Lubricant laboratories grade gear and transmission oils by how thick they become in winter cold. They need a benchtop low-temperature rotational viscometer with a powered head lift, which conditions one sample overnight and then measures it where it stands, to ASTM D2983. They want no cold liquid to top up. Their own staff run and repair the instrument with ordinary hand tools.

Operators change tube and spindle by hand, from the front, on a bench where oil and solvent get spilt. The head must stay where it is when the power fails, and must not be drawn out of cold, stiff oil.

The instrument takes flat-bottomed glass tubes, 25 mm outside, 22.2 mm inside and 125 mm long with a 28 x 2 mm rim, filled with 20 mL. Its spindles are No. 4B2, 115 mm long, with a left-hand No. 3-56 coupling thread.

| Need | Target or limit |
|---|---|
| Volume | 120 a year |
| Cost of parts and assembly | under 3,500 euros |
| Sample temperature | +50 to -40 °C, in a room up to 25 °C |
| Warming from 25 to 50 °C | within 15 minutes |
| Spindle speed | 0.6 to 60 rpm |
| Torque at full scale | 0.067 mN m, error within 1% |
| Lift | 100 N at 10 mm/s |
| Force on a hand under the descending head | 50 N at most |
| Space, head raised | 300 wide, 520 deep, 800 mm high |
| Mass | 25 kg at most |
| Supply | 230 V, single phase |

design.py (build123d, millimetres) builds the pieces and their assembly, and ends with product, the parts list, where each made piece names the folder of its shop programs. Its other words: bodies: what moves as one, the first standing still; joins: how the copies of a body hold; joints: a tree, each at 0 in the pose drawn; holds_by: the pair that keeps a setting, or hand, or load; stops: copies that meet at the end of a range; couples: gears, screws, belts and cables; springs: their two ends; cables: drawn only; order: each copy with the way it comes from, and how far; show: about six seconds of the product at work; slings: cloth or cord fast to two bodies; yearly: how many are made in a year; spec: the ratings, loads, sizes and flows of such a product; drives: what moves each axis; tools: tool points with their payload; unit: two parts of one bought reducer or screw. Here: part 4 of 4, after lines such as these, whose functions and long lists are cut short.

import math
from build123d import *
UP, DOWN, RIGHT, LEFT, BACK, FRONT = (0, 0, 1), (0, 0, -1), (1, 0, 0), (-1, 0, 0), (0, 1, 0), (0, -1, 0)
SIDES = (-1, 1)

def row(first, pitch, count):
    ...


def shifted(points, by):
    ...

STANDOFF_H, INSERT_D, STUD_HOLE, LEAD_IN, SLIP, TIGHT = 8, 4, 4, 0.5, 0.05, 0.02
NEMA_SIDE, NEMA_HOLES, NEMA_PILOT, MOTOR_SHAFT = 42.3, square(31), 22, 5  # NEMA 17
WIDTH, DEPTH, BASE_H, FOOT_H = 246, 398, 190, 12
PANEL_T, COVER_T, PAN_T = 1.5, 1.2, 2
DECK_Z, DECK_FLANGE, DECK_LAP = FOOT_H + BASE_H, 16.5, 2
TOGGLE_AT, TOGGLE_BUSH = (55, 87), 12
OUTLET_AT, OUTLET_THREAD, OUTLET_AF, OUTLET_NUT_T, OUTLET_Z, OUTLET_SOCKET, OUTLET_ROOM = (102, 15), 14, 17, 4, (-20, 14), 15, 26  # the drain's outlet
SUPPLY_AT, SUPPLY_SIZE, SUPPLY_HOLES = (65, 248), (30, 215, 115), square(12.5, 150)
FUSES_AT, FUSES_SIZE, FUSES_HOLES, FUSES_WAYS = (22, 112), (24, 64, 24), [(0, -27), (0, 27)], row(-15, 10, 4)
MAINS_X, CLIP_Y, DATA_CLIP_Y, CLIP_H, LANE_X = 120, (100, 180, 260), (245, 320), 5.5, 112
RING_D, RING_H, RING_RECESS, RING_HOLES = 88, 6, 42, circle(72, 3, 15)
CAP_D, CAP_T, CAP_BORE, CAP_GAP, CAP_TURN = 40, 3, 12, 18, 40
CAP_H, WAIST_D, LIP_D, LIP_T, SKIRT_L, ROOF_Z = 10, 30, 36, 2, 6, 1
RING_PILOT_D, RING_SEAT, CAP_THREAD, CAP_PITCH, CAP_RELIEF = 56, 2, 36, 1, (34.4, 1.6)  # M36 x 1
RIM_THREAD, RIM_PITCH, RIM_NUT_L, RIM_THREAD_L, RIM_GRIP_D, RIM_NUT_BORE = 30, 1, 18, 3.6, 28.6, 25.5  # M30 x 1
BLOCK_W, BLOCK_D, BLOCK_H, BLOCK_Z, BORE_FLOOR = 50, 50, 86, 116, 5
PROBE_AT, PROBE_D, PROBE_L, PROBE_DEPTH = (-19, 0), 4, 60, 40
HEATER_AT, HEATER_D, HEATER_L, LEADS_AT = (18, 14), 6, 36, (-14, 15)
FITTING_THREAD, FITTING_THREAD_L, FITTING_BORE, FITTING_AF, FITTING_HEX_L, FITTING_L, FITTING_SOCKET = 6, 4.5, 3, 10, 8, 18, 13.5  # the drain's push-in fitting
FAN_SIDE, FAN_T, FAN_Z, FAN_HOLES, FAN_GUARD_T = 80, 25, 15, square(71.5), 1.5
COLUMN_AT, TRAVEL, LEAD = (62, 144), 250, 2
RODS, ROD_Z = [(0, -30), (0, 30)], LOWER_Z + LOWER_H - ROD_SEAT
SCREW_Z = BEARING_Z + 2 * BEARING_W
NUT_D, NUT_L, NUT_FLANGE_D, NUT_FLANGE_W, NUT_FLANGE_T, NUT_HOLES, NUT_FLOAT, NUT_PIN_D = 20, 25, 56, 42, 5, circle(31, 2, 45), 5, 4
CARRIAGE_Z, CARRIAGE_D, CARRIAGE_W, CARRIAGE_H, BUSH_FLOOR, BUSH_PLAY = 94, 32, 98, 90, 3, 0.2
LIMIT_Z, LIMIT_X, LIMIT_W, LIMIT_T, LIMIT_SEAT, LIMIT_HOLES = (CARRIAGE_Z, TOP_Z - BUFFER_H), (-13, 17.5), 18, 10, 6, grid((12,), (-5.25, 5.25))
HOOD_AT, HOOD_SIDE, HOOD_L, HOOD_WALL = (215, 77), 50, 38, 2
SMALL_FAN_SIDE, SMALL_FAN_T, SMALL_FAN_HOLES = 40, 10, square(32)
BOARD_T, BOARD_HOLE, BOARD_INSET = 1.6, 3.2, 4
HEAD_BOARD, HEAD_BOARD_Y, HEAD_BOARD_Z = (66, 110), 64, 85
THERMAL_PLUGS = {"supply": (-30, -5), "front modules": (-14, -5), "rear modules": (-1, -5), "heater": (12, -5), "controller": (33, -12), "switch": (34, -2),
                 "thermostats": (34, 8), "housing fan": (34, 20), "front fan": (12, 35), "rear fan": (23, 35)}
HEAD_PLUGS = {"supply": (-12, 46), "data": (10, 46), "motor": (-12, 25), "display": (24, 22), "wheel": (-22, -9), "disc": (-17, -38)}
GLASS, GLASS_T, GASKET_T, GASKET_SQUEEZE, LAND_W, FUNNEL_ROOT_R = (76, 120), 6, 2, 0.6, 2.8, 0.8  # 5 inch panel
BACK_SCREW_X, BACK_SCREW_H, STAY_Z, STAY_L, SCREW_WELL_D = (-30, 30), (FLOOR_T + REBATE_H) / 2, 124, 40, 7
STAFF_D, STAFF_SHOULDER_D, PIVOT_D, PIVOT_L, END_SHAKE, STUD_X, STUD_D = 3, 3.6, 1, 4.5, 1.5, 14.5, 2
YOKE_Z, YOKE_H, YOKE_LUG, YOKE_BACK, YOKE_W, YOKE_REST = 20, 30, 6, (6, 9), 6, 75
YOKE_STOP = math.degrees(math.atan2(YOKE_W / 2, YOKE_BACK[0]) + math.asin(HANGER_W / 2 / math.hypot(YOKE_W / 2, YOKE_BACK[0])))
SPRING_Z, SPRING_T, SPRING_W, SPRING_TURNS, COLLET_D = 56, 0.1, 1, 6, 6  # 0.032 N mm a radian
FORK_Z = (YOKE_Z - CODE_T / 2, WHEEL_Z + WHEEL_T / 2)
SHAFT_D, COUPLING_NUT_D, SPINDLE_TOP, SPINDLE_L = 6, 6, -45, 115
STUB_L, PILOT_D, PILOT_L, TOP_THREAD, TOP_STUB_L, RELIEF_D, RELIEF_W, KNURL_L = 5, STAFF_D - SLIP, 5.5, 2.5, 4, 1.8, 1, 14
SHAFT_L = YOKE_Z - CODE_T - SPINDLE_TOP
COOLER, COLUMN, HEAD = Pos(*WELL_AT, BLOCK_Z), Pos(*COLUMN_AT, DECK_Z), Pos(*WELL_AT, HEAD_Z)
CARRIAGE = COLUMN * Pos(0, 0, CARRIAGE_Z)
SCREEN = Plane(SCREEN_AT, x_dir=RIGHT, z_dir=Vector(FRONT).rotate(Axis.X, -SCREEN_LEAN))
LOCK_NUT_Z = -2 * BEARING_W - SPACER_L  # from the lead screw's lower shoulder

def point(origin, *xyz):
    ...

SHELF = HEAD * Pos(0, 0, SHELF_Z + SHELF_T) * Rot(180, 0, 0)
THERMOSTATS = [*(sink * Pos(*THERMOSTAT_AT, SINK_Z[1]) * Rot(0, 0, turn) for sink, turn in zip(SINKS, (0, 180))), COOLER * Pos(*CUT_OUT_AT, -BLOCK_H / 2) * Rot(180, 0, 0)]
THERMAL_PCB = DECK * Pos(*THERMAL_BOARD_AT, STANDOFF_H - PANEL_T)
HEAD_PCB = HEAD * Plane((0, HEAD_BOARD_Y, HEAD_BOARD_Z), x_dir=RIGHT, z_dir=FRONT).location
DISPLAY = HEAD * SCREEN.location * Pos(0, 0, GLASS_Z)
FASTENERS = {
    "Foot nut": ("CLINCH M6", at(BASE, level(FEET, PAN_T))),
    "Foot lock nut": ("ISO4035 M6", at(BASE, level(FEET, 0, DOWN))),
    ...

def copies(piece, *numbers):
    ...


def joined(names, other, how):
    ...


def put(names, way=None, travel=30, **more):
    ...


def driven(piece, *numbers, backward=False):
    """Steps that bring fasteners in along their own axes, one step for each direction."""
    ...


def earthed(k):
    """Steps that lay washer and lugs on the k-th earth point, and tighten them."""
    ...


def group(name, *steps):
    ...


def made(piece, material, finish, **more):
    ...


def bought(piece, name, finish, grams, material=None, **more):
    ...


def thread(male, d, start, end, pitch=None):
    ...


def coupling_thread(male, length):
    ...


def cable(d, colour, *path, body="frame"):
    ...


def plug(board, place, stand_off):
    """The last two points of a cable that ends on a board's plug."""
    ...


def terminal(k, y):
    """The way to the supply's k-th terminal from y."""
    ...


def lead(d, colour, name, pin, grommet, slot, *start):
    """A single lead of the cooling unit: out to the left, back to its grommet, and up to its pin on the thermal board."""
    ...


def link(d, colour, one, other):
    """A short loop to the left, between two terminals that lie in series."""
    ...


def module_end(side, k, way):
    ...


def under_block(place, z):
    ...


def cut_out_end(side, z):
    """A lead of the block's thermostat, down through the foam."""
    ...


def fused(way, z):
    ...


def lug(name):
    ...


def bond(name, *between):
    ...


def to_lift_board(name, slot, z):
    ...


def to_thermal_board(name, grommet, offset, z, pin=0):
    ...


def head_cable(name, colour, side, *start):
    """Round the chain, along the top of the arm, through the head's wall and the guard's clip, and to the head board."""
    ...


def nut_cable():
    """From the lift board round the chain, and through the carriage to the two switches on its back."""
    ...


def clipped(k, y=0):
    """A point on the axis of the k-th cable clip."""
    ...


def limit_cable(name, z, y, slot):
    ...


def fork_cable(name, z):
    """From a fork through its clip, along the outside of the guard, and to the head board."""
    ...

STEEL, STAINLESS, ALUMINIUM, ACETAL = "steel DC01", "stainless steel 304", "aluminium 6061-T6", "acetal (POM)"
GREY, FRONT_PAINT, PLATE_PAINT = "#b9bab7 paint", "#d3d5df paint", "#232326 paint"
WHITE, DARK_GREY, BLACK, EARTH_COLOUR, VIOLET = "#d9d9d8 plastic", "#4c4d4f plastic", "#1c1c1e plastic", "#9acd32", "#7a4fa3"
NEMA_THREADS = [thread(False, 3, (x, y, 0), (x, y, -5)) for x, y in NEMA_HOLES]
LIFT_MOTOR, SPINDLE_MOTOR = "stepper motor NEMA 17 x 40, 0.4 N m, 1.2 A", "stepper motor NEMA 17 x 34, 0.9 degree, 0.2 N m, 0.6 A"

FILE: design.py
LEAD_SCREW = "lead screw Tr12x2 with machined ends and bronze nut, flange 56 x 42"
BODIES = {
    "frame": ["Floor pan-1"],
    "screw": ["Lead screw-1", "Coupling-1", "Lift motor rotor-1", "Bearing spacer-1", "Bearing lock nut-1", "Circlip-1", *copies("Bearing inner ring", 1, 2, 3)],
    "nut": ["Lead nut-1"],
    "head": [f"{piece}-1" for piece in ("Carriage", "Bushing keeper", "Nut switch", "Chain plate", "Arm", "Bellows saddle", "Head shell", "Display gasket", "Touch display", "Bubble level",
                                        "Head back", "Slot cover", "Stay", "Head board", "Head floor", "Collar", "Head wall", "Motor shelf", "Spindle motor stator", "Pickup guard")]
            + copies("Linear bushing", 1, 2, 3, 4) + copies("Bushing spacer", 1, 2) + copies("Optical fork", 1, 2) + copies("Nut screw", 1, 2) + copies("Nut switch", 2) + copies("Cable clip", 8)
            + [name for piece in ("Microswitch screw", "Keeper screw", "Chain plate screw", "Chain nut", "Moving chain screw", "Slot cover screw", "Arm screw", "Head screw", "Head board screw", "Insert",
                                  "Arm dowel", "Head dowel", "Shelf dowel", "Display insert", "Display screw", "Guard screw",
                                  "Saddle screw", "Moving bellows screw", "Stay screw", "Shell screw", "Back screw", "Collar screw", "Wall screw", "Shelf screw", "Fork screw", "Head motor screw") for name in copies(piece)],
    "drive wheel": ["Spindle motor rotor-1", "Slotted wheel-1", "Wheel set screw-1", "Ring jewel-1", "Pivot hanger-1", "Vee jewel-1", "Hairspring-1", *copies("Hanger screw")],
    "sensing shaft": ["Pivot staff-1", "Yoke-1", "Code disc-1", "Sensing shaft-1", "Shaft nut-1", "Thrust clip-1", "Spindle-1"],
}
RAISED = {name: [0, 0, TRAVEL] for body in ("nut", "head", "drive wheel", "sensing shaft") for name in BODIES[body] if name != "Spindle-1"}

product = {
    "name": "Benchtop low-temperature rotational viscometer with powered head lift",
    "yearly": 120,
    "pieces": {
        **made("Floor pan", STEEL, GREY), **made("Side panel", STEEL, GREY), **made("Front panel", STEEL, FRONT_PAINT), **made("Rear panel", STEEL, GREY),
        **made("Control plate", "aluminium 5052-H32", PLATE_PAINT), **made("Deck", STAINLESS, "polished stainless steel"),
        **made("Post", ALUMINIUM, "aluminium"), **made("Datum plate", ALUMINIUM, "aluminium"), **made("Deck seal", "foam", "#c4c6ca foam"),
        **made("Cold block", ALUMINIUM, "anodised aluminium"), **made("Well sleeve", "phenolic laminate", "#6b4424 plastic"),
        **made("Well ring", ACETAL, BLACK, threads=[thread(False, CAP_THREAD, (0, 0, RING_H - CAP_T), (0, 0, 2 * SLIP - PANEL_T - RING_SEAT), CAP_PITCH)]),
        **made("Tube cover", ACETAL, BLACK, threads=[thread(True, CAP_THREAD, (0, 0, -SKIRT_L), (0, 0, -CAP_RELIEF[1]), CAP_PITCH),
                                                     thread(False, RIM_THREAD, (0, 0, -SKIRT_L), (0, 0, ROOF_Z - 2 * RIM_PITCH), RIM_PITCH)]),
        **made("Rim nut", ACETAL, BLACK, threads=[thread(True, RIM_THREAD, (0, 0, 0), (0, 0, -RIM_THREAD_L), RIM_PITCH)]),
        **made("Module gasket", "foam", "black foam"), **made("Side foam", "foam", "black foam"), **made("Bottom foam", "foam", "black foam"), **made("Duct seal", "foam", "black foam"),
        **made("Heat sink", "aluminium 6063-T6", "aluminium"), **made("Air baffle", "aluminium 5052-H32", "aluminium"), **made("Fin seal", "foam", "black foam"),
        **made("Column foot", ALUMINIUM, "aluminium"), **made("Spine", ALUMINIUM, "black anodised aluminium"),
        **made("Lower block", ALUMINIUM, "black anodised aluminium"), **made("Top block", ALUMINIUM, "black anodised aluminium"),
        **made("Bearing cap", ALUMINIUM, "aluminium"),
        **made("Bearing spacer", "stainless steel 303", "stainless steel"), **made("Bushing spacer", ALUMINIUM, "aluminium"),
        **made("Carriage", ALUMINIUM, "black anodised aluminium"), **made("Arm", ALUMINIUM, "black anodised aluminium"),
        **made("Bellows saddle", ALUMINIUM, "black anodised aluminium"), **made("Bellows anchor", STEEL, "zinc steel"),
        **made("Bushing keeper", STEEL, "zinc steel"), **made("Chain plate", STEEL, "zinc steel"), **made("Switch plate", STEEL, "zinc steel"),
        **made("Column cover", STEEL, GREY), **made("Column lid", STEEL, GREY), **made("Front housing", STEEL, GREY), **made("Board bracket", STEEL, "zinc steel"),
        **made("Rear housing", STEEL, GREY), **made("Rear lid", STEEL, GREY), **made("Housing rail", ALUMINIUM, "aluminium"), **made("Fan hood", "PA12", BLACK),
        **made("Lift board", "FR4", "green plastic"), **made("Thermal board", "FR4", "green plastic"), **made("Head board", "FR4", "green plastic"),
        **made("Head shell", "PBT", WHITE), **made("Display gasket", "foam", "black foam"), **made("Head back", "PBT", DARK_GREY), **made("Slot cover", ACETAL, WHITE),
        **made("Head floor", ALUMINIUM, "aluminium"), **made("Head wall", ALUMINIUM, "aluminium"), **made("Motor shelf", ALUMINIUM, "aluminium"), **made("Pickup guard", "PA12", BLACK),
        **made("Collar", "stainless steel 303", "polished stainless steel"), **made("Slotted wheel", "brass C360", "brass"),
        **made("Pivot hanger", "brass C360", "brass"), **made("Code disc", "aluminium 5052-H32", "aluminium"), **made("Yoke", ALUMINIUM, "aluminium"),
        **made("Sensing shaft", "stainless steel 303", "stainless steel",
               threads=[coupling_thread(True, STUB_L), thread(True, TOP_THREAD, (0, 0, SHAFT_L + PILOT_L), (0, 0, SHAFT_L + PILOT_L + TOP_STUB_L))]),
        **bought("Levelling foot", "rubber levelling foot 24 with M6 stud", "black rubber", 14, threads=[thread(True, 6, (0, 0, 6.5), (0, 0, 25))]),
        **bought("Grommet", "cable grommet 18 x 14", "black rubber", 1, "rubber"),
        **bought("Rating label", "self-adhesive polyester rating label 56 x 38", "#8f979d plastic", 1),
        **bought("Temperature controller", "PID temperature controller 48 x 48, 24 V 2 W, PT100 input, 0 to 20 mA output for cool, transistor output for heat, alarm relay", BLACK, 120),
        **bought("Controller clamp", "panel mounting clip 48 x 48", "white plastic", 8),
        **bought("Lift switch", "toggle switch (on)-off-(on), M12 bush", "chrome", 25, threads=[thread(True, TOGGLE_BUSH, (0, 0, 0), (0, 0, 10), 0.75)]),
        **bought("Toggle nut", "panel nut M12x0.75", "chrome", 1, threads=[thread(False, TOGGLE_BUSH, (0, 0, 0), (0, 0, 2.5), 0.75)]),
        **bought("Toggle washer", "toothed lock washer 12.2 x 18 for panel switches", "zinc steel", 0.5),  # bites a masked spot of the earthed front panel
        **bought("Power switch", "two-pole rocker switch 250 V 16 A, snap-in 22 x 30", "#3a2c2c plastic", 14),
        **bought("Cooling switch", "rocker switch 250 V 10 A, snap-in 11 x 30", "#2a2222 plastic", 7),
        **bought("Mains inlet", "IEC C14 mains inlet with filter and fuse 250 V 4 A", BLACK, 55),
        **bought("Data socket", "panel USB B socket with serial bridge", BLACK, 12),
        **bought("Power supply", "enclosed switching power supply 230 V to 24 V 350 W", "aluminium", 760,
                 threads=[thread(False, 4, (x, y, 0), (x, y, 5)) for x, y in SUPPLY_HOLES]),
        **bought("Fuse block", "24 V distribution block, three outlets with resettable fuses 2 A", BLACK, 35),
        **bought("Cable clip", "self-adhesive nylon cable clip for 6 mm", "white plastic", 0.6, "PA6"),
        **bought("Earth lug", "crimp ring terminal M4", "brass", 1),
        **bought("Sample tube", "flat-bottomed glass sample tube 25 x 125 with flanged rim 28", "clear", 31, "glass"),
        **bought("Cover seal", "O-ring 22 x 2, NBR 50 Shore A", "black rubber", 0.2, "rubber NBR"),
        **bought("Drain fitting", "straight push-in fitting for 6 mm tube, M6 with face seal, nickel-plated brass with fluorosilicone seals, -55 to 150 C", "chrome", 5,
                 threads=[thread(True, FITTING_THREAD, (0, 0, 0), (0, 0, FITTING_THREAD_L))]),
        **bought("Drain tube", "flexible nylon tube 6 x 4, 355 long", "white plastic", 6, "PA6", flexible=True),
        **bought("Drain outlet", "push-in bulkhead union for 6 mm tube, M14x1, nickel-plated brass with FKM seals", "chrome", 22,
                 threads=[thread(True, OUTLET_THREAD, (0, 0, OUTLET_Z[0]), (0, 0, 0), 1)]),
        **bought("Outlet nut", "bulkhead nut M14x1", "chrome", 3, threads=[thread(False, OUTLET_THREAD, (0, 0, 0), (0, 0, OUTLET_NUT_T), 1)]),
        **bought("Drain plug", "push-in blanking plug 6 mm", BLACK, 1, "PA6"),
        **bought("PT100 probe", "PT100 temperature sensor, sheath 4 x 60", "stainless steel", 6),
        **bought("Peltier module", "three-stage Peltier module 40 x 40 x 10, cold face 20 x 20, 16 V 4.5 A 3.1 ohm, pumps 17 W or 105 K", "white plastic", 36, "ceramic"),
        **bought("Cartridge heater", "cartridge heater 6 x 36, 24 V 50 W", "stainless steel", 6),
        **bought("Sink pin", "glass-epoxy pin 4 x 22", "#b9c28a plastic", 0.5, "phenolic laminate"),
        **bought("Clamp washer", "disc spring DIN 2093 10 x 4.2 x 0.4, 210 N", "blackened steel", 0.2),
        **bought("Sink fan", "fan 80 x 25, 24 V 7 W, 124 m3/h, 175 Pa", BLACK, 110), **bought("Housing fan", "fan 40 x 10, 24 V 1 W", BLACK, 15),
        **bought("Sink fan guard", "wire finger guard 80 x 80", "chrome", 13), **bought("Housing fan guard", "wire finger guard 40 x 40", "chrome", 3),
        **bought("Thermostat", "thermostat TO-220, 24 V 3 A, opens at 70 C", BLACK, 2),
        **bought("Lift motor stator", LIFT_MOTOR, "blackened steel", 225, threads=NEMA_THREADS), **bought("Lift motor rotor", LIFT_MOTOR, "steel", 55),
        **bought("Spindle motor stator", SPINDLE_MOTOR, "blackened steel", 175, threads=NEMA_THREADS), **bought("Spindle motor rotor", SPINDLE_MOTOR, "steel", 45),
        **bought("Coupling", "beam coupling 19 x 25 with clamp hubs, bores 5 and 6", "aluminium", 16),
        **bought("Lead screw", LEAD_SCREW, "steel", 315, threads=[thread(True, 8, (0, 0, LOCK_NUT_Z + 2), (0, 0, LOCK_NUT_Z - 6.5), 1)]),
        **bought("Lead nut", LEAD_SCREW, "bronze", 130),
        **bought("Nut screw", "shoulder screw 4 x 10, M3", "stainless steel", 2, threads=[thread(True, 3, (0, 0, 0), (0, 0, 5))]),
        **bought("Nut switch", "subminiature microswitch 19.8 x 6.4 x 10.2, gold contacts, normally open", BLACK, 2),
        "Bearing inner ring": {"bought": "BEARING 608"}, "Bearing outer ring": {"bought": "BEARING 608"},
        **bought("Circlip", "circlip DIN 471 8 x 0.8", "blackened steel", 0.2, "spring steel", flexible=True),
        **bought("Guide rod", "hardened and ground linear shaft 12 h6 x 414", "steel", 367, "hardened shaft steel"),
        **bought("Linear bushing", "linear ball bushing LM12UU", "steel", 42),
        **bought("Buffer", "rubber buffer 12 x 10 with M4 stud", "black rubber", 3, "rubber", threads=[thread(True, 4, (0, 0, 0), (0, 0, 6))]),
        **bought("Limit switch", "inductive proximity switch 30.5 x 18 x 10, range 5, normally closed, 24 V", "#e0b020 plastic", 14),
        **bought("Cable chain", "nylon cable chain 10 x 10 inside, R18, with end brackets", BLACK, 28, "PA6", flexible=True),
        **bought("Lower bellows", "flat bellows way cover 58 x 12, 22 folds, with end plates", "black fabric", 16, "fabric"),
        **bought("Upper bellows", "flat bellows way cover 58 x 12, 22 folds, with end plates", "black fabric", 16, "fabric"),
        **bought("Cable bush", "nylon cable bush 14 x 20", BLACK, 1, "PA6"),
        **bought("Touch display", "5 inch serial touch display on a board with four fixing holes, 5 V 1.5 W", "#dfeaee plastic", 130),
        **bought("Bubble level", "bull's eye level 18 x 6", "white plastic", 2),
        **bought("Stay", "hexagon spacer M3 x 40, male-female", "brass", 8, threads=[thread(True, 3, (0, 0, 0), (0, 0, -6)), thread(False, 3, (0, 0, STAY_L), (0, 0, STAY_L - 8))]),
        **bought("Optical fork", "slotted optical encoder sensor, two channels in quadrature, gap 5, 5 V", BLACK, 3),
        **bought("Ring jewel", "sapphire ring jewel bearing in shouldered brass setting 4 x 7", "brass", 0.7),
        **bought("Vee jewel", "sapphire vee jewel bearing in shouldered brass setting 4 x 3.5", "brass", 0.4),
        **bought("Pivot staff", "hardened instrument pivot 3.6 x 34.7, shouldered", "steel", 1.9),
        "Thrust clip": {"bought": "DIN6799 5"},
        **bought("Hairspring", "calibrated beryllium copper hairspring 0.067 mN m at 120 degrees, with collet and stud", "bronze", 1, "phosphor bronze", flexible=True),
        **bought("Spindle", "insulated viscometer spindle ASTM D2983 No. 4B2, 3.2 x 115, glass-epoxy stem, left-hand No. 3-56 coupling", "stainless steel", 8,
                 threads=[coupling_thread(False, STUB_L + 1)]),
        **bought("Earth washer", "toothed lock washer DIN 6798 A 4.3", "zinc steel", 0.2),
        **bought("Deck washer", "PTFE sealing washer 3.2 x 7 x 0.5", "white plastic", 0.1),
        # Button and countersunk screws are A2 stainless; the flush studs that face outward are painted over with their panels.
        **{piece: {"bought": name, **({"finish": "stainless steel"} if name.startswith(("ISO7380", "ISO10642")) else {})} for piece, (name, _) in FASTENERS.items()},
        **{piece: {"bought": FASTENERS[piece][0], "finish": paint} for piece, paint in (("Front stud", FRONT_PAINT), ("Plate stud", PLATE_PAINT))},
    },
    "bodies": BODIES,
    "joins": [
        *joined(copies("Foot nut") + copies("Pan nut") + ["Earth stud-1", "Pan stud-1"], "Floor pan-1", "press"),
        *joined(copies("Left nut") + ["Panel stud-1"], "Side panel-1", "press"), *joined(copies("Right nut") + ["Panel stud-2"], "Side panel-2", "press"),
        *joined(copies("Front nut") + ["Front stud-1", "Panel stud-3"], "Front panel-1", "press"), *joined(copies("Socket nut") + ["Panel stud-4"], "Rear panel-1", "press"),
        *joined(copies("Chain nut"), "Chain plate-1", "press"), *joined(copies("Anchor nut"), "Bellows anchor-1", "press"),
        *joined(copies("Limit nut", 1, 2), "Switch plate-1", "press"), *joined(copies("Limit nut", 3, 4), "Switch plate-2", "press"),
        *joined(copies("Fan nut", 1, 2, 3, 4), "Air baffle-1", "press"), *joined(copies("Fan nut", 5, 6, 7, 8), "Air baffle-2", "press"),
        *joined(copies("Lid nut"), "Column lid-1", "press"), *joined(copies("Bracket nut") + copies("Lift standoff"), "Board bracket-1", "press"),
        *joined(copies("Thermal standoff"), "Deck-1", "press"), ["Rear lid nut-1", "Rear lid-1", "press"], ["Plate stud-1", "Control plate-1", "press"],
        *joined(copies("Insert"), "Head back-1", "press"), *joined(copies("Column dowel"), "Datum plate-1", "press"), *joined(copies("Block dowel"), "Lower block-1", "press"),
        *joined(copies("Display insert"), "Head shell-1", "press"), *joined(copies("Arm dowel") + copies("Head dowel"), "Arm-1", "press"), *joined(copies("Shelf dowel"), "Motor shelf-1", "press"),
        *joined(copies("Grommet", 1, 2, 3, 4), "Deck-1", "snap"), *joined(["Power switch-1", "Cooling switch-1"], "Control plate-1", "snap"),
        ["Controller clamp-1", "Temperature controller-1", "clamp"],
        ["Rating label-1", "Side panel-2", "glue"], *joined([*copies("Duct seal", 1, 2), *copies("Cable clip", 1, 2, 3)], "Floor pan-1", "glue"), *joined(copies("Cable bush", 1, 2), "Column foot-1", "glue"),
        *joined(copies("Cable clip", 4, 5), "Power supply-1", "glue"), *joined(copies("Cable clip", 6, 7), "Spine-1", "glue"), ["Cable clip-8", "Spindle motor stator-1", "glue"],
        *joined(copies("Deck seal", 1, 2), "Deck-1", "glue"), *([f"Fin seal-{k}", f"Air baffle-{k}", "glue"] for k in (1, 2)),
        *joined([*copies("Side foam", 1, 2), "Bottom foam-1", *copies("Module gasket", 1, 2), *copies("Sink pin", 1, 2, 3, 4), "PT100 probe-1", "Cartridge heater-1"], "Cold block-1", "glue"),
        # The plug keeps the drain shut, so that no room air passes through the cold well; it is drawn to rinse or empty the well into a dish.
        *joined(["Drain tube-1", "Drain plug-1"], "Drain outlet-1", "press"), ["Drain tube-1", "Drain fitting-1", "press"],
        # Cap and lock nut clamp the lower bearings, and the keeper shuts the bushings in; the top bearing lies between shoulder and circlip, and floats in its seat.
        ["Circlip-1", "Lead screw-1", "snap"], ["Coupling-1", "Lead screw-1", "clamp"], ["Coupling-1", "Lift motor rotor-1", "clamp"],
        # The level is bedded in epoxy, its bubble centred while the sensing shaft hangs plumb.
        ["Bubble level-1", "Head shell-1", "glue"], ["Display gasket-1", "Head shell-1", "glue"],
        *joined(["Ring jewel-1", "Vee jewel-1"], "Pivot hanger-1", "press"), ["Pivot staff-1", "Yoke-1", "press"], ["Thrust clip-1", "Sensing shaft-1", "snap"],
        ["Hairspring-1", "Pivot hanger-1", "glue"],
    ],
    "joints": [
        {"name": "lift", "type": "slide", "on": "frame", "moves": "nut", "at": point(CARRIAGE, 0, 0, NUT_L / 2), "axis": UP, "range": [0, TRAVEL]},
        {"name": "float", "type": "slide", "on": "nut", "moves": "head", "at": point(CARRIAGE, *RODS[0], CARRIAGE_H / 2), "axis": UP, "range": [0, NUT_FLOAT]},
        {"name": "lead screw", "type": "hinge", "on": "frame", "moves": "screw", "at": point(COLUMN, 0, 0, SCREW_Z), "axis": UP},
        {"name": "spindle", "type": "hinge", "on": "head", "moves": "drive wheel", "at": point(SHELF, 0, 0, 0), "axis": UP},
        {"name": "twist", "type": "hinge", "on": "drive wheel", "moves": "sensing shaft", "at": point(HEAD, 0, 0, SPRING_Z), "axis": UP,
         "range": [round(YOKE_STOP - YOKE_REST, 1), round(360 - YOKE_STOP - YOKE_REST, 1)], "holds_by": "load"},
    ],
    "stops": [{"joint": "lift", "at": 0, "between": ["Carriage-1", "Stop bolt-1"]}, {"joint": "lift", "at": TRAVEL, "between": ["Bushing keeper-1", "Buffer-1"]},
              {"joint": "float", "at": 0, "between": ["Carriage-1", "Lead nut-1"]}, {"joint": "float", "at": NUT_FLOAT, "between": ["Nut screw-1", "Lead nut-1"]},
              *({"joint": "twist", "at": round(end - YOKE_REST, 1), "between": ["Yoke-1", "Pivot hanger-1"]} for end in (YOKE_STOP, 360 - YOKE_STOP))],
    "couples": [{"follows": "lead screw", "drive": "lift", "ratio": -360 / LEAD, "between": ["Lead screw-1", "Lead nut-1"], "unit": True}],
    # Lift: 300 rpm gives 10 mm/s; 100 N at 30% efficiency asks 0.11 N m of the motor, and the screw locks itself.
    # The nut only pushes up. What lies under the head takes its weight of 30 N and no more: the nut runs on alone, and within 1 mm either of its two switches ends the run.
    "drives": [{"joint": "lift", "by": ["Lift motor stator-1", "Lift motor rotor-1"], "rated": 100, "peak": 250, "speed": 10, "brake": False},
               {"joint": "spindle", "by": ["Spindle motor stator-1", "Spindle motor rotor-1"], "rated": 0.1, "peak": 0.2, "speed": 1200, "brake": False}],
    "tools": [{"on": "Spindle-1", "at": point(HEAD, 0, 0, SPINDLE_TOP - SPINDLE_L), "payload_kg": 0.02}],
    "springs": [{"copy": "Hairspring-1", "from": ["drive wheel", point(HEAD, STUD_X, 0, SPRING_Z)], "to": ["sensing shaft", point(HEAD, STAFF_SHOULDER_D / 2, 0, SPRING_Z)]}],
    "slings": [[name, "frame", "head"] for name in ("Cable chain-1", "Lower bellows-1", "Upper bellows-1")],

    # Mains 230 V 1.5 A: fused inlet, two-pole power switch, supply. Earth: from the inlet to the floor pan's stud, and from the pan by a wire each
    #   to the supply, the four panels, the control plate and the datum plate, which carries deck and column. No mains goes above the deck.
    # 24 V 14.6 A from the supply: thermal board 8.7 A at most (XT30 plug); through the fuse block, lift board 0.8 A, head board 0.5 A, controller 0.1 A.
    # Thermal board: a 150 kHz step-down stage turns the controller's 0 to 20 mA into smooth 0 to 24 V (ripple 1%) for two strings of two modules
    #   (3.9 A each from a warm start, 3.4 A at -40 C; a 7.5 A fuse each). A MOSFET switches the heater (2.1 A, 4 A fuse, the block's thermostat in its
    #   lead); the board feeds the three fans (2 A fuse). The cooling switch and the sinks' thermostats lie in the supply of both gate drives (12 V, 20 mA).
    #   The modules are never reversed. The PT100 goes to the controller.
    # Cooling: both faces of each module are laid in thermal paste and pressed with 420 N. Each fan drives 50 m3/h through its duct, at which a sink has
    #   0.12 K/W and takes 85 W. In a room at 25 C the hot faces are at 40 C; at -40 C the four then pump 12 W against a leak of 8.9 W, and they hold
    #   that up to a room of 29 C.
    # Lift board: its A4988 drives the lift motor (set to 0.9 A); 5 V 30 mA for the logic; inputs from the toggle and both limit switches, which see
    #   the carriage across 1 mm. Past the lower one the head creeps onto the stop bolt, which sets the spindle's depth. Both nut switches lie in series
    #   with the toggle's down contact, and are closed only while the nut carries the head. The controller's alarm relay lies in series with the toggle's
    #   up contact, and closes five minutes after the block has passed +10 C: the spindle is never pulled out of cold oil, whose drag its jewel would carry.
    # Head board: its A4988 drives the spindle motor (0.6 A); 5 V 0.4 A for the logic, the display and both forks; serial data to the rear socket.
    #   The twist is the motor's angle less the code disc's, read at each edge (0.4 s at 0.6 rpm); at 140 degrees the motor stops, 80 short of the hanger.
    # There is no stop button: the head moves only while the toggle is held, at 10 mm/s, and the power switch cuts all drives.
    "cables": [
        cable(6, "grey", (190, 356, 78), (190, 290, 78), *((MAINS_X, y, FOOT_H + PAN_T + CLIP_H) for y in (290, 62)), (67, 62, 47), (67, 18.5, 47)),
        cable(6, "grey", (67, 18.5, 59), (67, 84, 59), *terminal(0, 122)),
        cable(2.5, EARTH_COLOUR, (190, 356, 66), (190, 340, 66), (190, 340, 17.5), lug("inlet")[0]),
        cable(2.5, EARTH_COLOUR, *lug("to supply"), (84.5, 316, 22), (84.5, 120, 22), *terminal(2, 120)),
        bond("rear"), bond("left", (100, 372, 52)), bond("front"), bond("right", (160, 16, 34)), bond("datum", (98, 74, 160)), bond("plate", (84, 16, 60)),
        cable(5, "red", *terminal(4, 118)[::-1], (100, 118, 80), (100, 297, 120), *to_thermal_board("supply", 1, (-3, 0), 120)),
        cable(5, "red", *terminal(5, FUSES_AT[1] + FUSES_WAYS[3])[::-1], *fused(3, 82)[::-1]),
        cable(4, "red", *fused(0, 112), *to_lift_board("supply", 0, 112)),
        cable(4, "red", *fused(1, 140), (45, 84, 140), (45, 58.5, 140)),
        head_cable("supply", "red", 1, *fused(2, 157)),
        head_cable("data", "black", -1, (190, 374, 132), (190, 348, 132), clipped(5, 28), clipped(4, -16), (104, 216, 157)),
        cable(4, "grey", (65, 58.5, 165), (65, 80, 165), (104, 80, 165), (104, 293, 165), *to_thermal_board("controller", 3, (-2, -4), 165)),
        cable(4, "grey", (34, 18.5, 53), (34, 100, 53), (34, 100, 140), (34, 285, 140), *to_thermal_board("switch", 3, (3, -3.5), 140)),
        cable(3, "white", point(COOLER, *PROBE_AT, PROBE_DEPTH - PROBE_L - BLOCK_H / 2), (165, 144, 41), (104, 132, 41), (104, 90, 150), (55, 90, 150), (55, 58.5, 150)),
        *(lead(2, colour, name + " modules", 2 * way, 1 + k, slot, module_end(side, max(way, 0), way)) for k, (side, name) in enumerate(zip(SIDES, ("front", "rear")))
          for colour, way, slot in (("red", -1, 1), ("black", 1, 5))),
        *(link(2, "black", module_end(side, 0, 1), module_end(side, 1, -1)) for side in SIDES),
        lead(1.6, "red", "heater", -2, 2, 2, *under_block((HEATER_AT[0], HEATER_AT[1] + 1), -82)), lead(1.6, "black", "heater", 2, 2, 4, *cut_out_end(1, -78)),
        cable(1.6, "black", *under_block((HEATER_AT[0], HEATER_AT[1] - 1), -76), *cut_out_end(-1, -76)[::-1]),
        *(lead(1.6, colour, name + " fan", 1.25 * way, 2 + k, slot, point(COOLER, -FAN_SIDE / 2, side * 104, FAN_Z + 5 + 2 * way)) for k, (side, name) in enumerate(zip(SIDES, ("front", "rear")))
          for colour, way, slot in (("red", -1, 0), ("black", 1, 3))),
        *(lead(1.6, VIOLET, "thermostats", 2 * side, 3, slot, point(place, -14, 2.5 * side, 3.5)) for place, side, slot in zip(THERMOSTATS, (1, -1), (1, 2))),
        link(1.6, VIOLET, point(THERMOSTATS[0], -14, -2.5, 3.5), point(THERMOSTATS[1], -14, 2.5, 3.5)),
        *(cable(1.6, colour, (216 + pin, 392, DECK_Z + HOOD_AT[1] - SMALL_FAN_SIDE / 2), (216 + pin, 392, 243), *plug(THERMAL_PCB, shifted([THERMAL_PLUGS["housing fan"]], (pin, 0))[0], 34.5))
          for colour, pin in (("red", -1.25), ("black", 1.25))),
        cable(4, "grey", (55, 26, 99), (55, 64, 99), *to_lift_board("toggle", 2, 99)),
        cable(4, "grey", (60, 26, 106), (60, 90, 106), (60, 90, 138), (60, 58.5, 138)),
        cable(4, "black", point(COLUMN, 0, -NEMA_SIDE / 2, -30), (62, 96, 172), (86, 90, 176), *to_lift_board("motor", 1, 176)),
        limit_cable("lower", LIMIT_Z[0], 91.5, 4), limit_cable("upper", LIMIT_Z[1], 96.5, 3), nut_cable(),
        cable(4, "black", point(HEAD, HEAD_PLUGS["motor"][0], NEMA_SIDE / 2, HEAD_BOARD_Z + HEAD_PLUGS["motor"][1]), plug(HEAD_PCB, HEAD_PLUGS["motor"], 20)[1], body="head"),
        cable(3, "grey", point(DISPLAY, 24, 8, -GLASS_T - BOARD_T), clipped(8, 20), clipped(8, -20), *plug(HEAD_PCB, HEAD_PLUGS["display"], 20), body="head"),
        *(fork_cable(name, z) for name, z in zip(("disc", "wheel"), FORK_Z)),
    ],
    "order": group(
        "instrument",
        put("Floor pan"), driven("Foot nut"), driven("Pan nut"), driven("Earth stud", backward=True), driven("Pan stud", backward=True),
        driven("Foot lock nut"), put(copies("Levelling foot", 1, 2, 3, 4), DOWN), put(copies("Post", 1, 2, 3, 4), UP), driven("Post screw"),
        put("Power supply", UP), driven("Supply screw"), put("Fuse block", UP), driven("Fuse block screw"),
        earthed(5), earthed(6), earthed(7), put([*copies("Duct seal", 1, 2), *copies("Cable clip", 1, 2, 3, 4, 5)], UP),
        group("right side", put("Side panel-2"), driven("Right nut"), driven("Panel stud", 2, backward=True), earthed(2), put("Rating label", RIGHT)),
        put("@right side", RIGHT), driven("Pan screw", 3, 4),
        group("front", put("Front panel"), driven("Front nut"), driven("Front stud", backward=True), driven("Panel stud", 3, backward=True), earthed(3),
              group("control plate", put("Control plate"), driven("Plate stud", backward=True)), put("@control plate", FRONT), driven("Control screw"), earthed(8),
              put("Temperature controller", FRONT, 70), put("Controller clamp", BACK, 70), put("Toggle washer", BACK), put("Lift switch", BACK, 35),
              put("Toggle nut", FRONT), put(["Power switch-1", "Cooling switch-1"], FRONT)),
        put("@front", FRONT, 70), driven("Front screw", 3), driven("Stud nut"),
        group("cooling unit", put("Cold block"), put("Well sleeve", UP), put(["PT100 probe-1", "Cartridge heater-1"], DOWN, 50),
              put("Side foam-1", LEFT), put("Side foam-2", RIGHT), put("Thermostat-3", DOWN), driven("Thermostat screw", 3),
              put("Drain fitting", DOWN), put("Bottom foam", DOWN, 40), put("Drain tube", DOWN, 40),
              *(step for k, way in ((1, BACK), (2, FRONT)) for step in (
                  put(copies("Sink pin", 2 * k - 1, 2 * k), way), put(f"Module gasket-{k}", way), put(copies("Peltier module", 2 * k - 1, 2 * k), way), put(f"Heat sink-{k}", way))),
              put(copies("Clamp washer", 1, 2), BACK, 45), put(copies("Clamp washer", 3, 4), FRONT, 45),
              driven("Clamp screw"), put(copies("Thermostat", 1, 2), UP), driven("Thermostat screw", 1, 2),
              *(step for k, way in ((1, BACK), (2, FRONT)) for step in (
                  group(f"baffle {k}", put(f"Air baffle-{k}"), driven("Fan nut", *row(4 * k - 3, 1, 4)), put(f"Fin seal-{k}", -Vector(way), 60),
                        put(f"Sink fan-{k}", way), put(f"Sink fan guard-{k}", way), driven("Fan screw", *row(4 * k - 3, 1, 4))),
                  put(f"@baffle {k}", way, 50))),
              driven("Baffle screw"), put("Datum plate", UP), driven("Sleeve screw"), driven("Column dowel"), earthed(9)),
        put("@cooling unit", UP, 200), driven("Datum screw"),
        # The base is wired with its left side and rear open; both come off again for service, with deck and column in place.
        group("left side", put("Side panel-1"), driven("Left nut"), driven("Panel stud", 1, backward=True), earthed(1)),
        put("@left side", LEFT), driven("Pan screw", 1, 2), driven("Front screw", 1, 2),
        group("rear", put("Rear panel"), driven("Socket nut"), driven("Panel stud", 4, backward=True), earthed(4),
              put(["Mains inlet-1", "Data socket-1"], BACK, 50), driven("Socket screw"), put("Drain outlet", BACK), put("Outlet nut", FRONT), put("Drain plug", BACK)),
        put("@rear", BACK, 50), driven("Rear screw"),
        group("deck", put("Deck"), driven("Thermal standoff", backward=True), put(copies("Grommet", 1, 2, 3, 4), UP), put(copies("Housing rail", 1, 2), UP), driven("Rail screw"),
              put(copies("Deck seal", 1, 2), DOWN)),
        # Polysulphide sealant is laid under the well's ring and its screws, the column's foot, the housings, the rear lid, and the column cover's front edge, as each is set down.
        put("@deck", UP), put("Deck washer", UP), driven("Deck screw"), put("Well ring", UP), driven("Ring screw"),
        group("lift", put("Lower block"), *(put([f"Bearing outer ring-{k}", f"Bearing inner ring-{k}"], UP) for k in (1, 2)), put("Bearing cap", UP), driven("Cap screw"),
              driven("Stop nut"), driven("Stop bolt"),
              group("carriage", put("Carriage"), put(copies("Linear bushing", 1, 2), UP, 95), put(copies("Bushing spacer", 1, 2), UP, 65), put(copies("Linear bushing", 3, 4), UP, 35),
                    put("Bushing keeper", UP), driven("Keeper screw"), group("chain plate", put("Chain plate"), driven("Chain nut")), put("@chain plate", RIGHT), driven("Chain plate screw"),
                    put("Nut switch-1", LEFT), put("Nut switch-2", LEFT), driven("Microswitch screw"), put(["Lead screw-1", "Lead nut-1"], DOWN, 380), put(copies("Nut screw", 1, 2), DOWN)),
              put("@carriage", UP, 60), put("Bearing spacer", DOWN), driven("Bearing lock nut"), put("Coupling", DOWN), put(copies("Guide rod", 1, 2), UP, 140),
              group("top", put("Top block"), put("Buffer", DOWN)), put("@top", UP), put(["Bearing outer ring-3", "Bearing inner ring-3"], UP), put("Circlip", UP), driven("Rod set screw"),
              driven("Block dowel"), group("spine", put("Spine"), put(copies("Cable clip", 6, 7), RIGHT)), put("@spine", LEFT, 60), driven("Block screw"),
              group("foot", put("Column foot"), put(copies("Cable bush", 1, 2), UP), put(["Lift motor stator-1", "Lift motor rotor-1"], DOWN), driven("Lift motor screw")),
              put("@foot", DOWN), driven("Spine screw")),
        put("@lift", UP, 50), driven("Column screw"),
        *(step for k in (1, 2) for step in (group(f"limit {k}", put(f"Switch plate-{k}"), driven("Limit nut", 2 * k - 1, 2 * k), put(f"Limit switch-{k}", BACK), driven("Limit screw", 2 * k - 1, 2 * k)), put(f"@limit {k}", FRONT))),
        driven("Switch plate screw"), put("Cable chain", BACK), driven("Fixed chain screw"), driven("Moving chain screw"),
        group("head", put("Head wall"), put(copies("Optical fork", 1, 2), RIGHT), driven("Fork screw"),
              group("drive", put("Motor shelf"), driven("Shelf dowel"), put(["Spindle motor stator-1", "Spindle motor rotor-1"], UP), driven("Head motor screw"), put("Cable clip-8", RIGHT),
                    group("pickup", put("Pivot hanger"), put("Vee jewel", path=[[0, 0, 5], [-20, 0, 0]]), put("Hairspring", path=[[0, 0, -5], [0, 40, 0]]), put("Yoke", BACK),
                          put("Pivot staff", UP, 45), put("Ring jewel", UP), put("Slotted wheel", UP), driven("Hanger screw"),
                          put("Shaft nut", FRONT), put("Code disc", DOWN), put("Sensing shaft", DOWN)),
                    put("@pickup", DOWN), driven("Wheel set screw")),
              put("@drive", RIGHT, 40), driven("Shelf screw"),
              group("floor", put("Head floor"), put("Collar", DOWN), driven("Collar screw")), put("@floor", DOWN, 70), driven("Wall screw"), put("Thrust clip", path=[[-9, 0, 0], [0, 0, -40]]),
              put("Pickup guard", BACK, 110), driven("Guard screw"),
              group("arm", put("Arm"), driven("Head dowel"), driven("Arm dowel")), put("@arm", LEFT), driven("Head screw"), put("Slot cover", LEFT), driven("Slot cover screw"),
              group("shell", put("Head shell"), put("Bubble level", UP), driven("Display insert"),
                    *(put(piece, -SCREEN.z_dir, 140) for piece in ("Display gasket", "Touch display")), driven("Display screw")),
              put("@shell", FRONT, 140), driven("Shell screw"), put("Stay", BACK),
              group("back", put("Head back"), driven("Insert"), put("Head board", FRONT), driven("Head board screw")), put("@back", BACK, 40), driven("Back screw"), driven("Stay screw")),
        # All dowels are pressed in on the bench, before a jewel is near; the head slides onto the carriage along them, without its spindle.
        put("@head", RIGHT, 180), driven("Arm screw"),
        put("Lower bellows", FRONT, 90), driven("Fixed bellows screw", 1, 2), put("Bellows saddle", UP, 60), driven("Saddle screw"),
        group("anchor", put("Bellows anchor"), driven("Anchor nut")), put("@anchor", UP), driven("Anchor screw"),
        put("Upper bellows", FRONT, 90), driven("Moving bellows screw"), driven("Fixed bellows screw", 3, 4),
        group("lid", put("Column lid"), driven("Lid nut")), put("@lid", LEFT, 40), driven("Lid screw"),
        put("Column cover", UP, 490), driven("Cover screw"),
        group("lift electrics", put("Board bracket"), driven("Bracket nut"), driven("Lift standoff", backward=True), put("Lift board", RIGHT), driven("Lift board screw")),
        put("@lift electrics", UP), driven("Bracket foot screw"), put("Front housing", UP, 170), driven("Front housing screw"),
        put("Thermal board", UP), driven("Thermal board screw"), put("Rear housing", UP),
        group("rear lid", put("Rear lid"), driven("Rear lid nut"), put("Fan hood", BACK), put("Housing fan", FRONT), put("Housing fan guard", FRONT), driven("Hood screw")),
        put("@rear lid", BACK), driven("Rear lid screw"), driven("Rear housing screw"),
        # Spindle and sample come last, with the lift run up.
        put("Spindle", UP, 120, aside=RAISED),
        group("sample", put("Tube cover"), put("Cover seal", DOWN), put("Sample tube", DOWN), put("Rim nut", DOWN, 130)),
        put("@sample", UP, 135, aside={**RAISED, "Spindle-1": [0, 0, TRAVEL]}),
    )["steps"],
    "show": [{"move": {"lift": TRAVEL}, "seconds": 2}, {"move": {"lift": 0}, "seconds": 2},
             {"move": {"spindle": -360, "twist": 80}, "seconds": 1}, {"move": {"spindle": -1080}, "seconds": 1.5, "steady": True}, {"move": {"twist": 0}, "seconds": 0.5}],
    "spec": {"size": [252, 461, 682], "grams": 22000,
             "hot": {"Cartridge heater-1": 80},  # cemented in the block, whose thermostat opens at 70 C
             "volts": 230, "watts": 230, "mates": [["Column foot-1", "NEMA 17"], ["Motor shelf-1", "NEMA 17"]]},
}
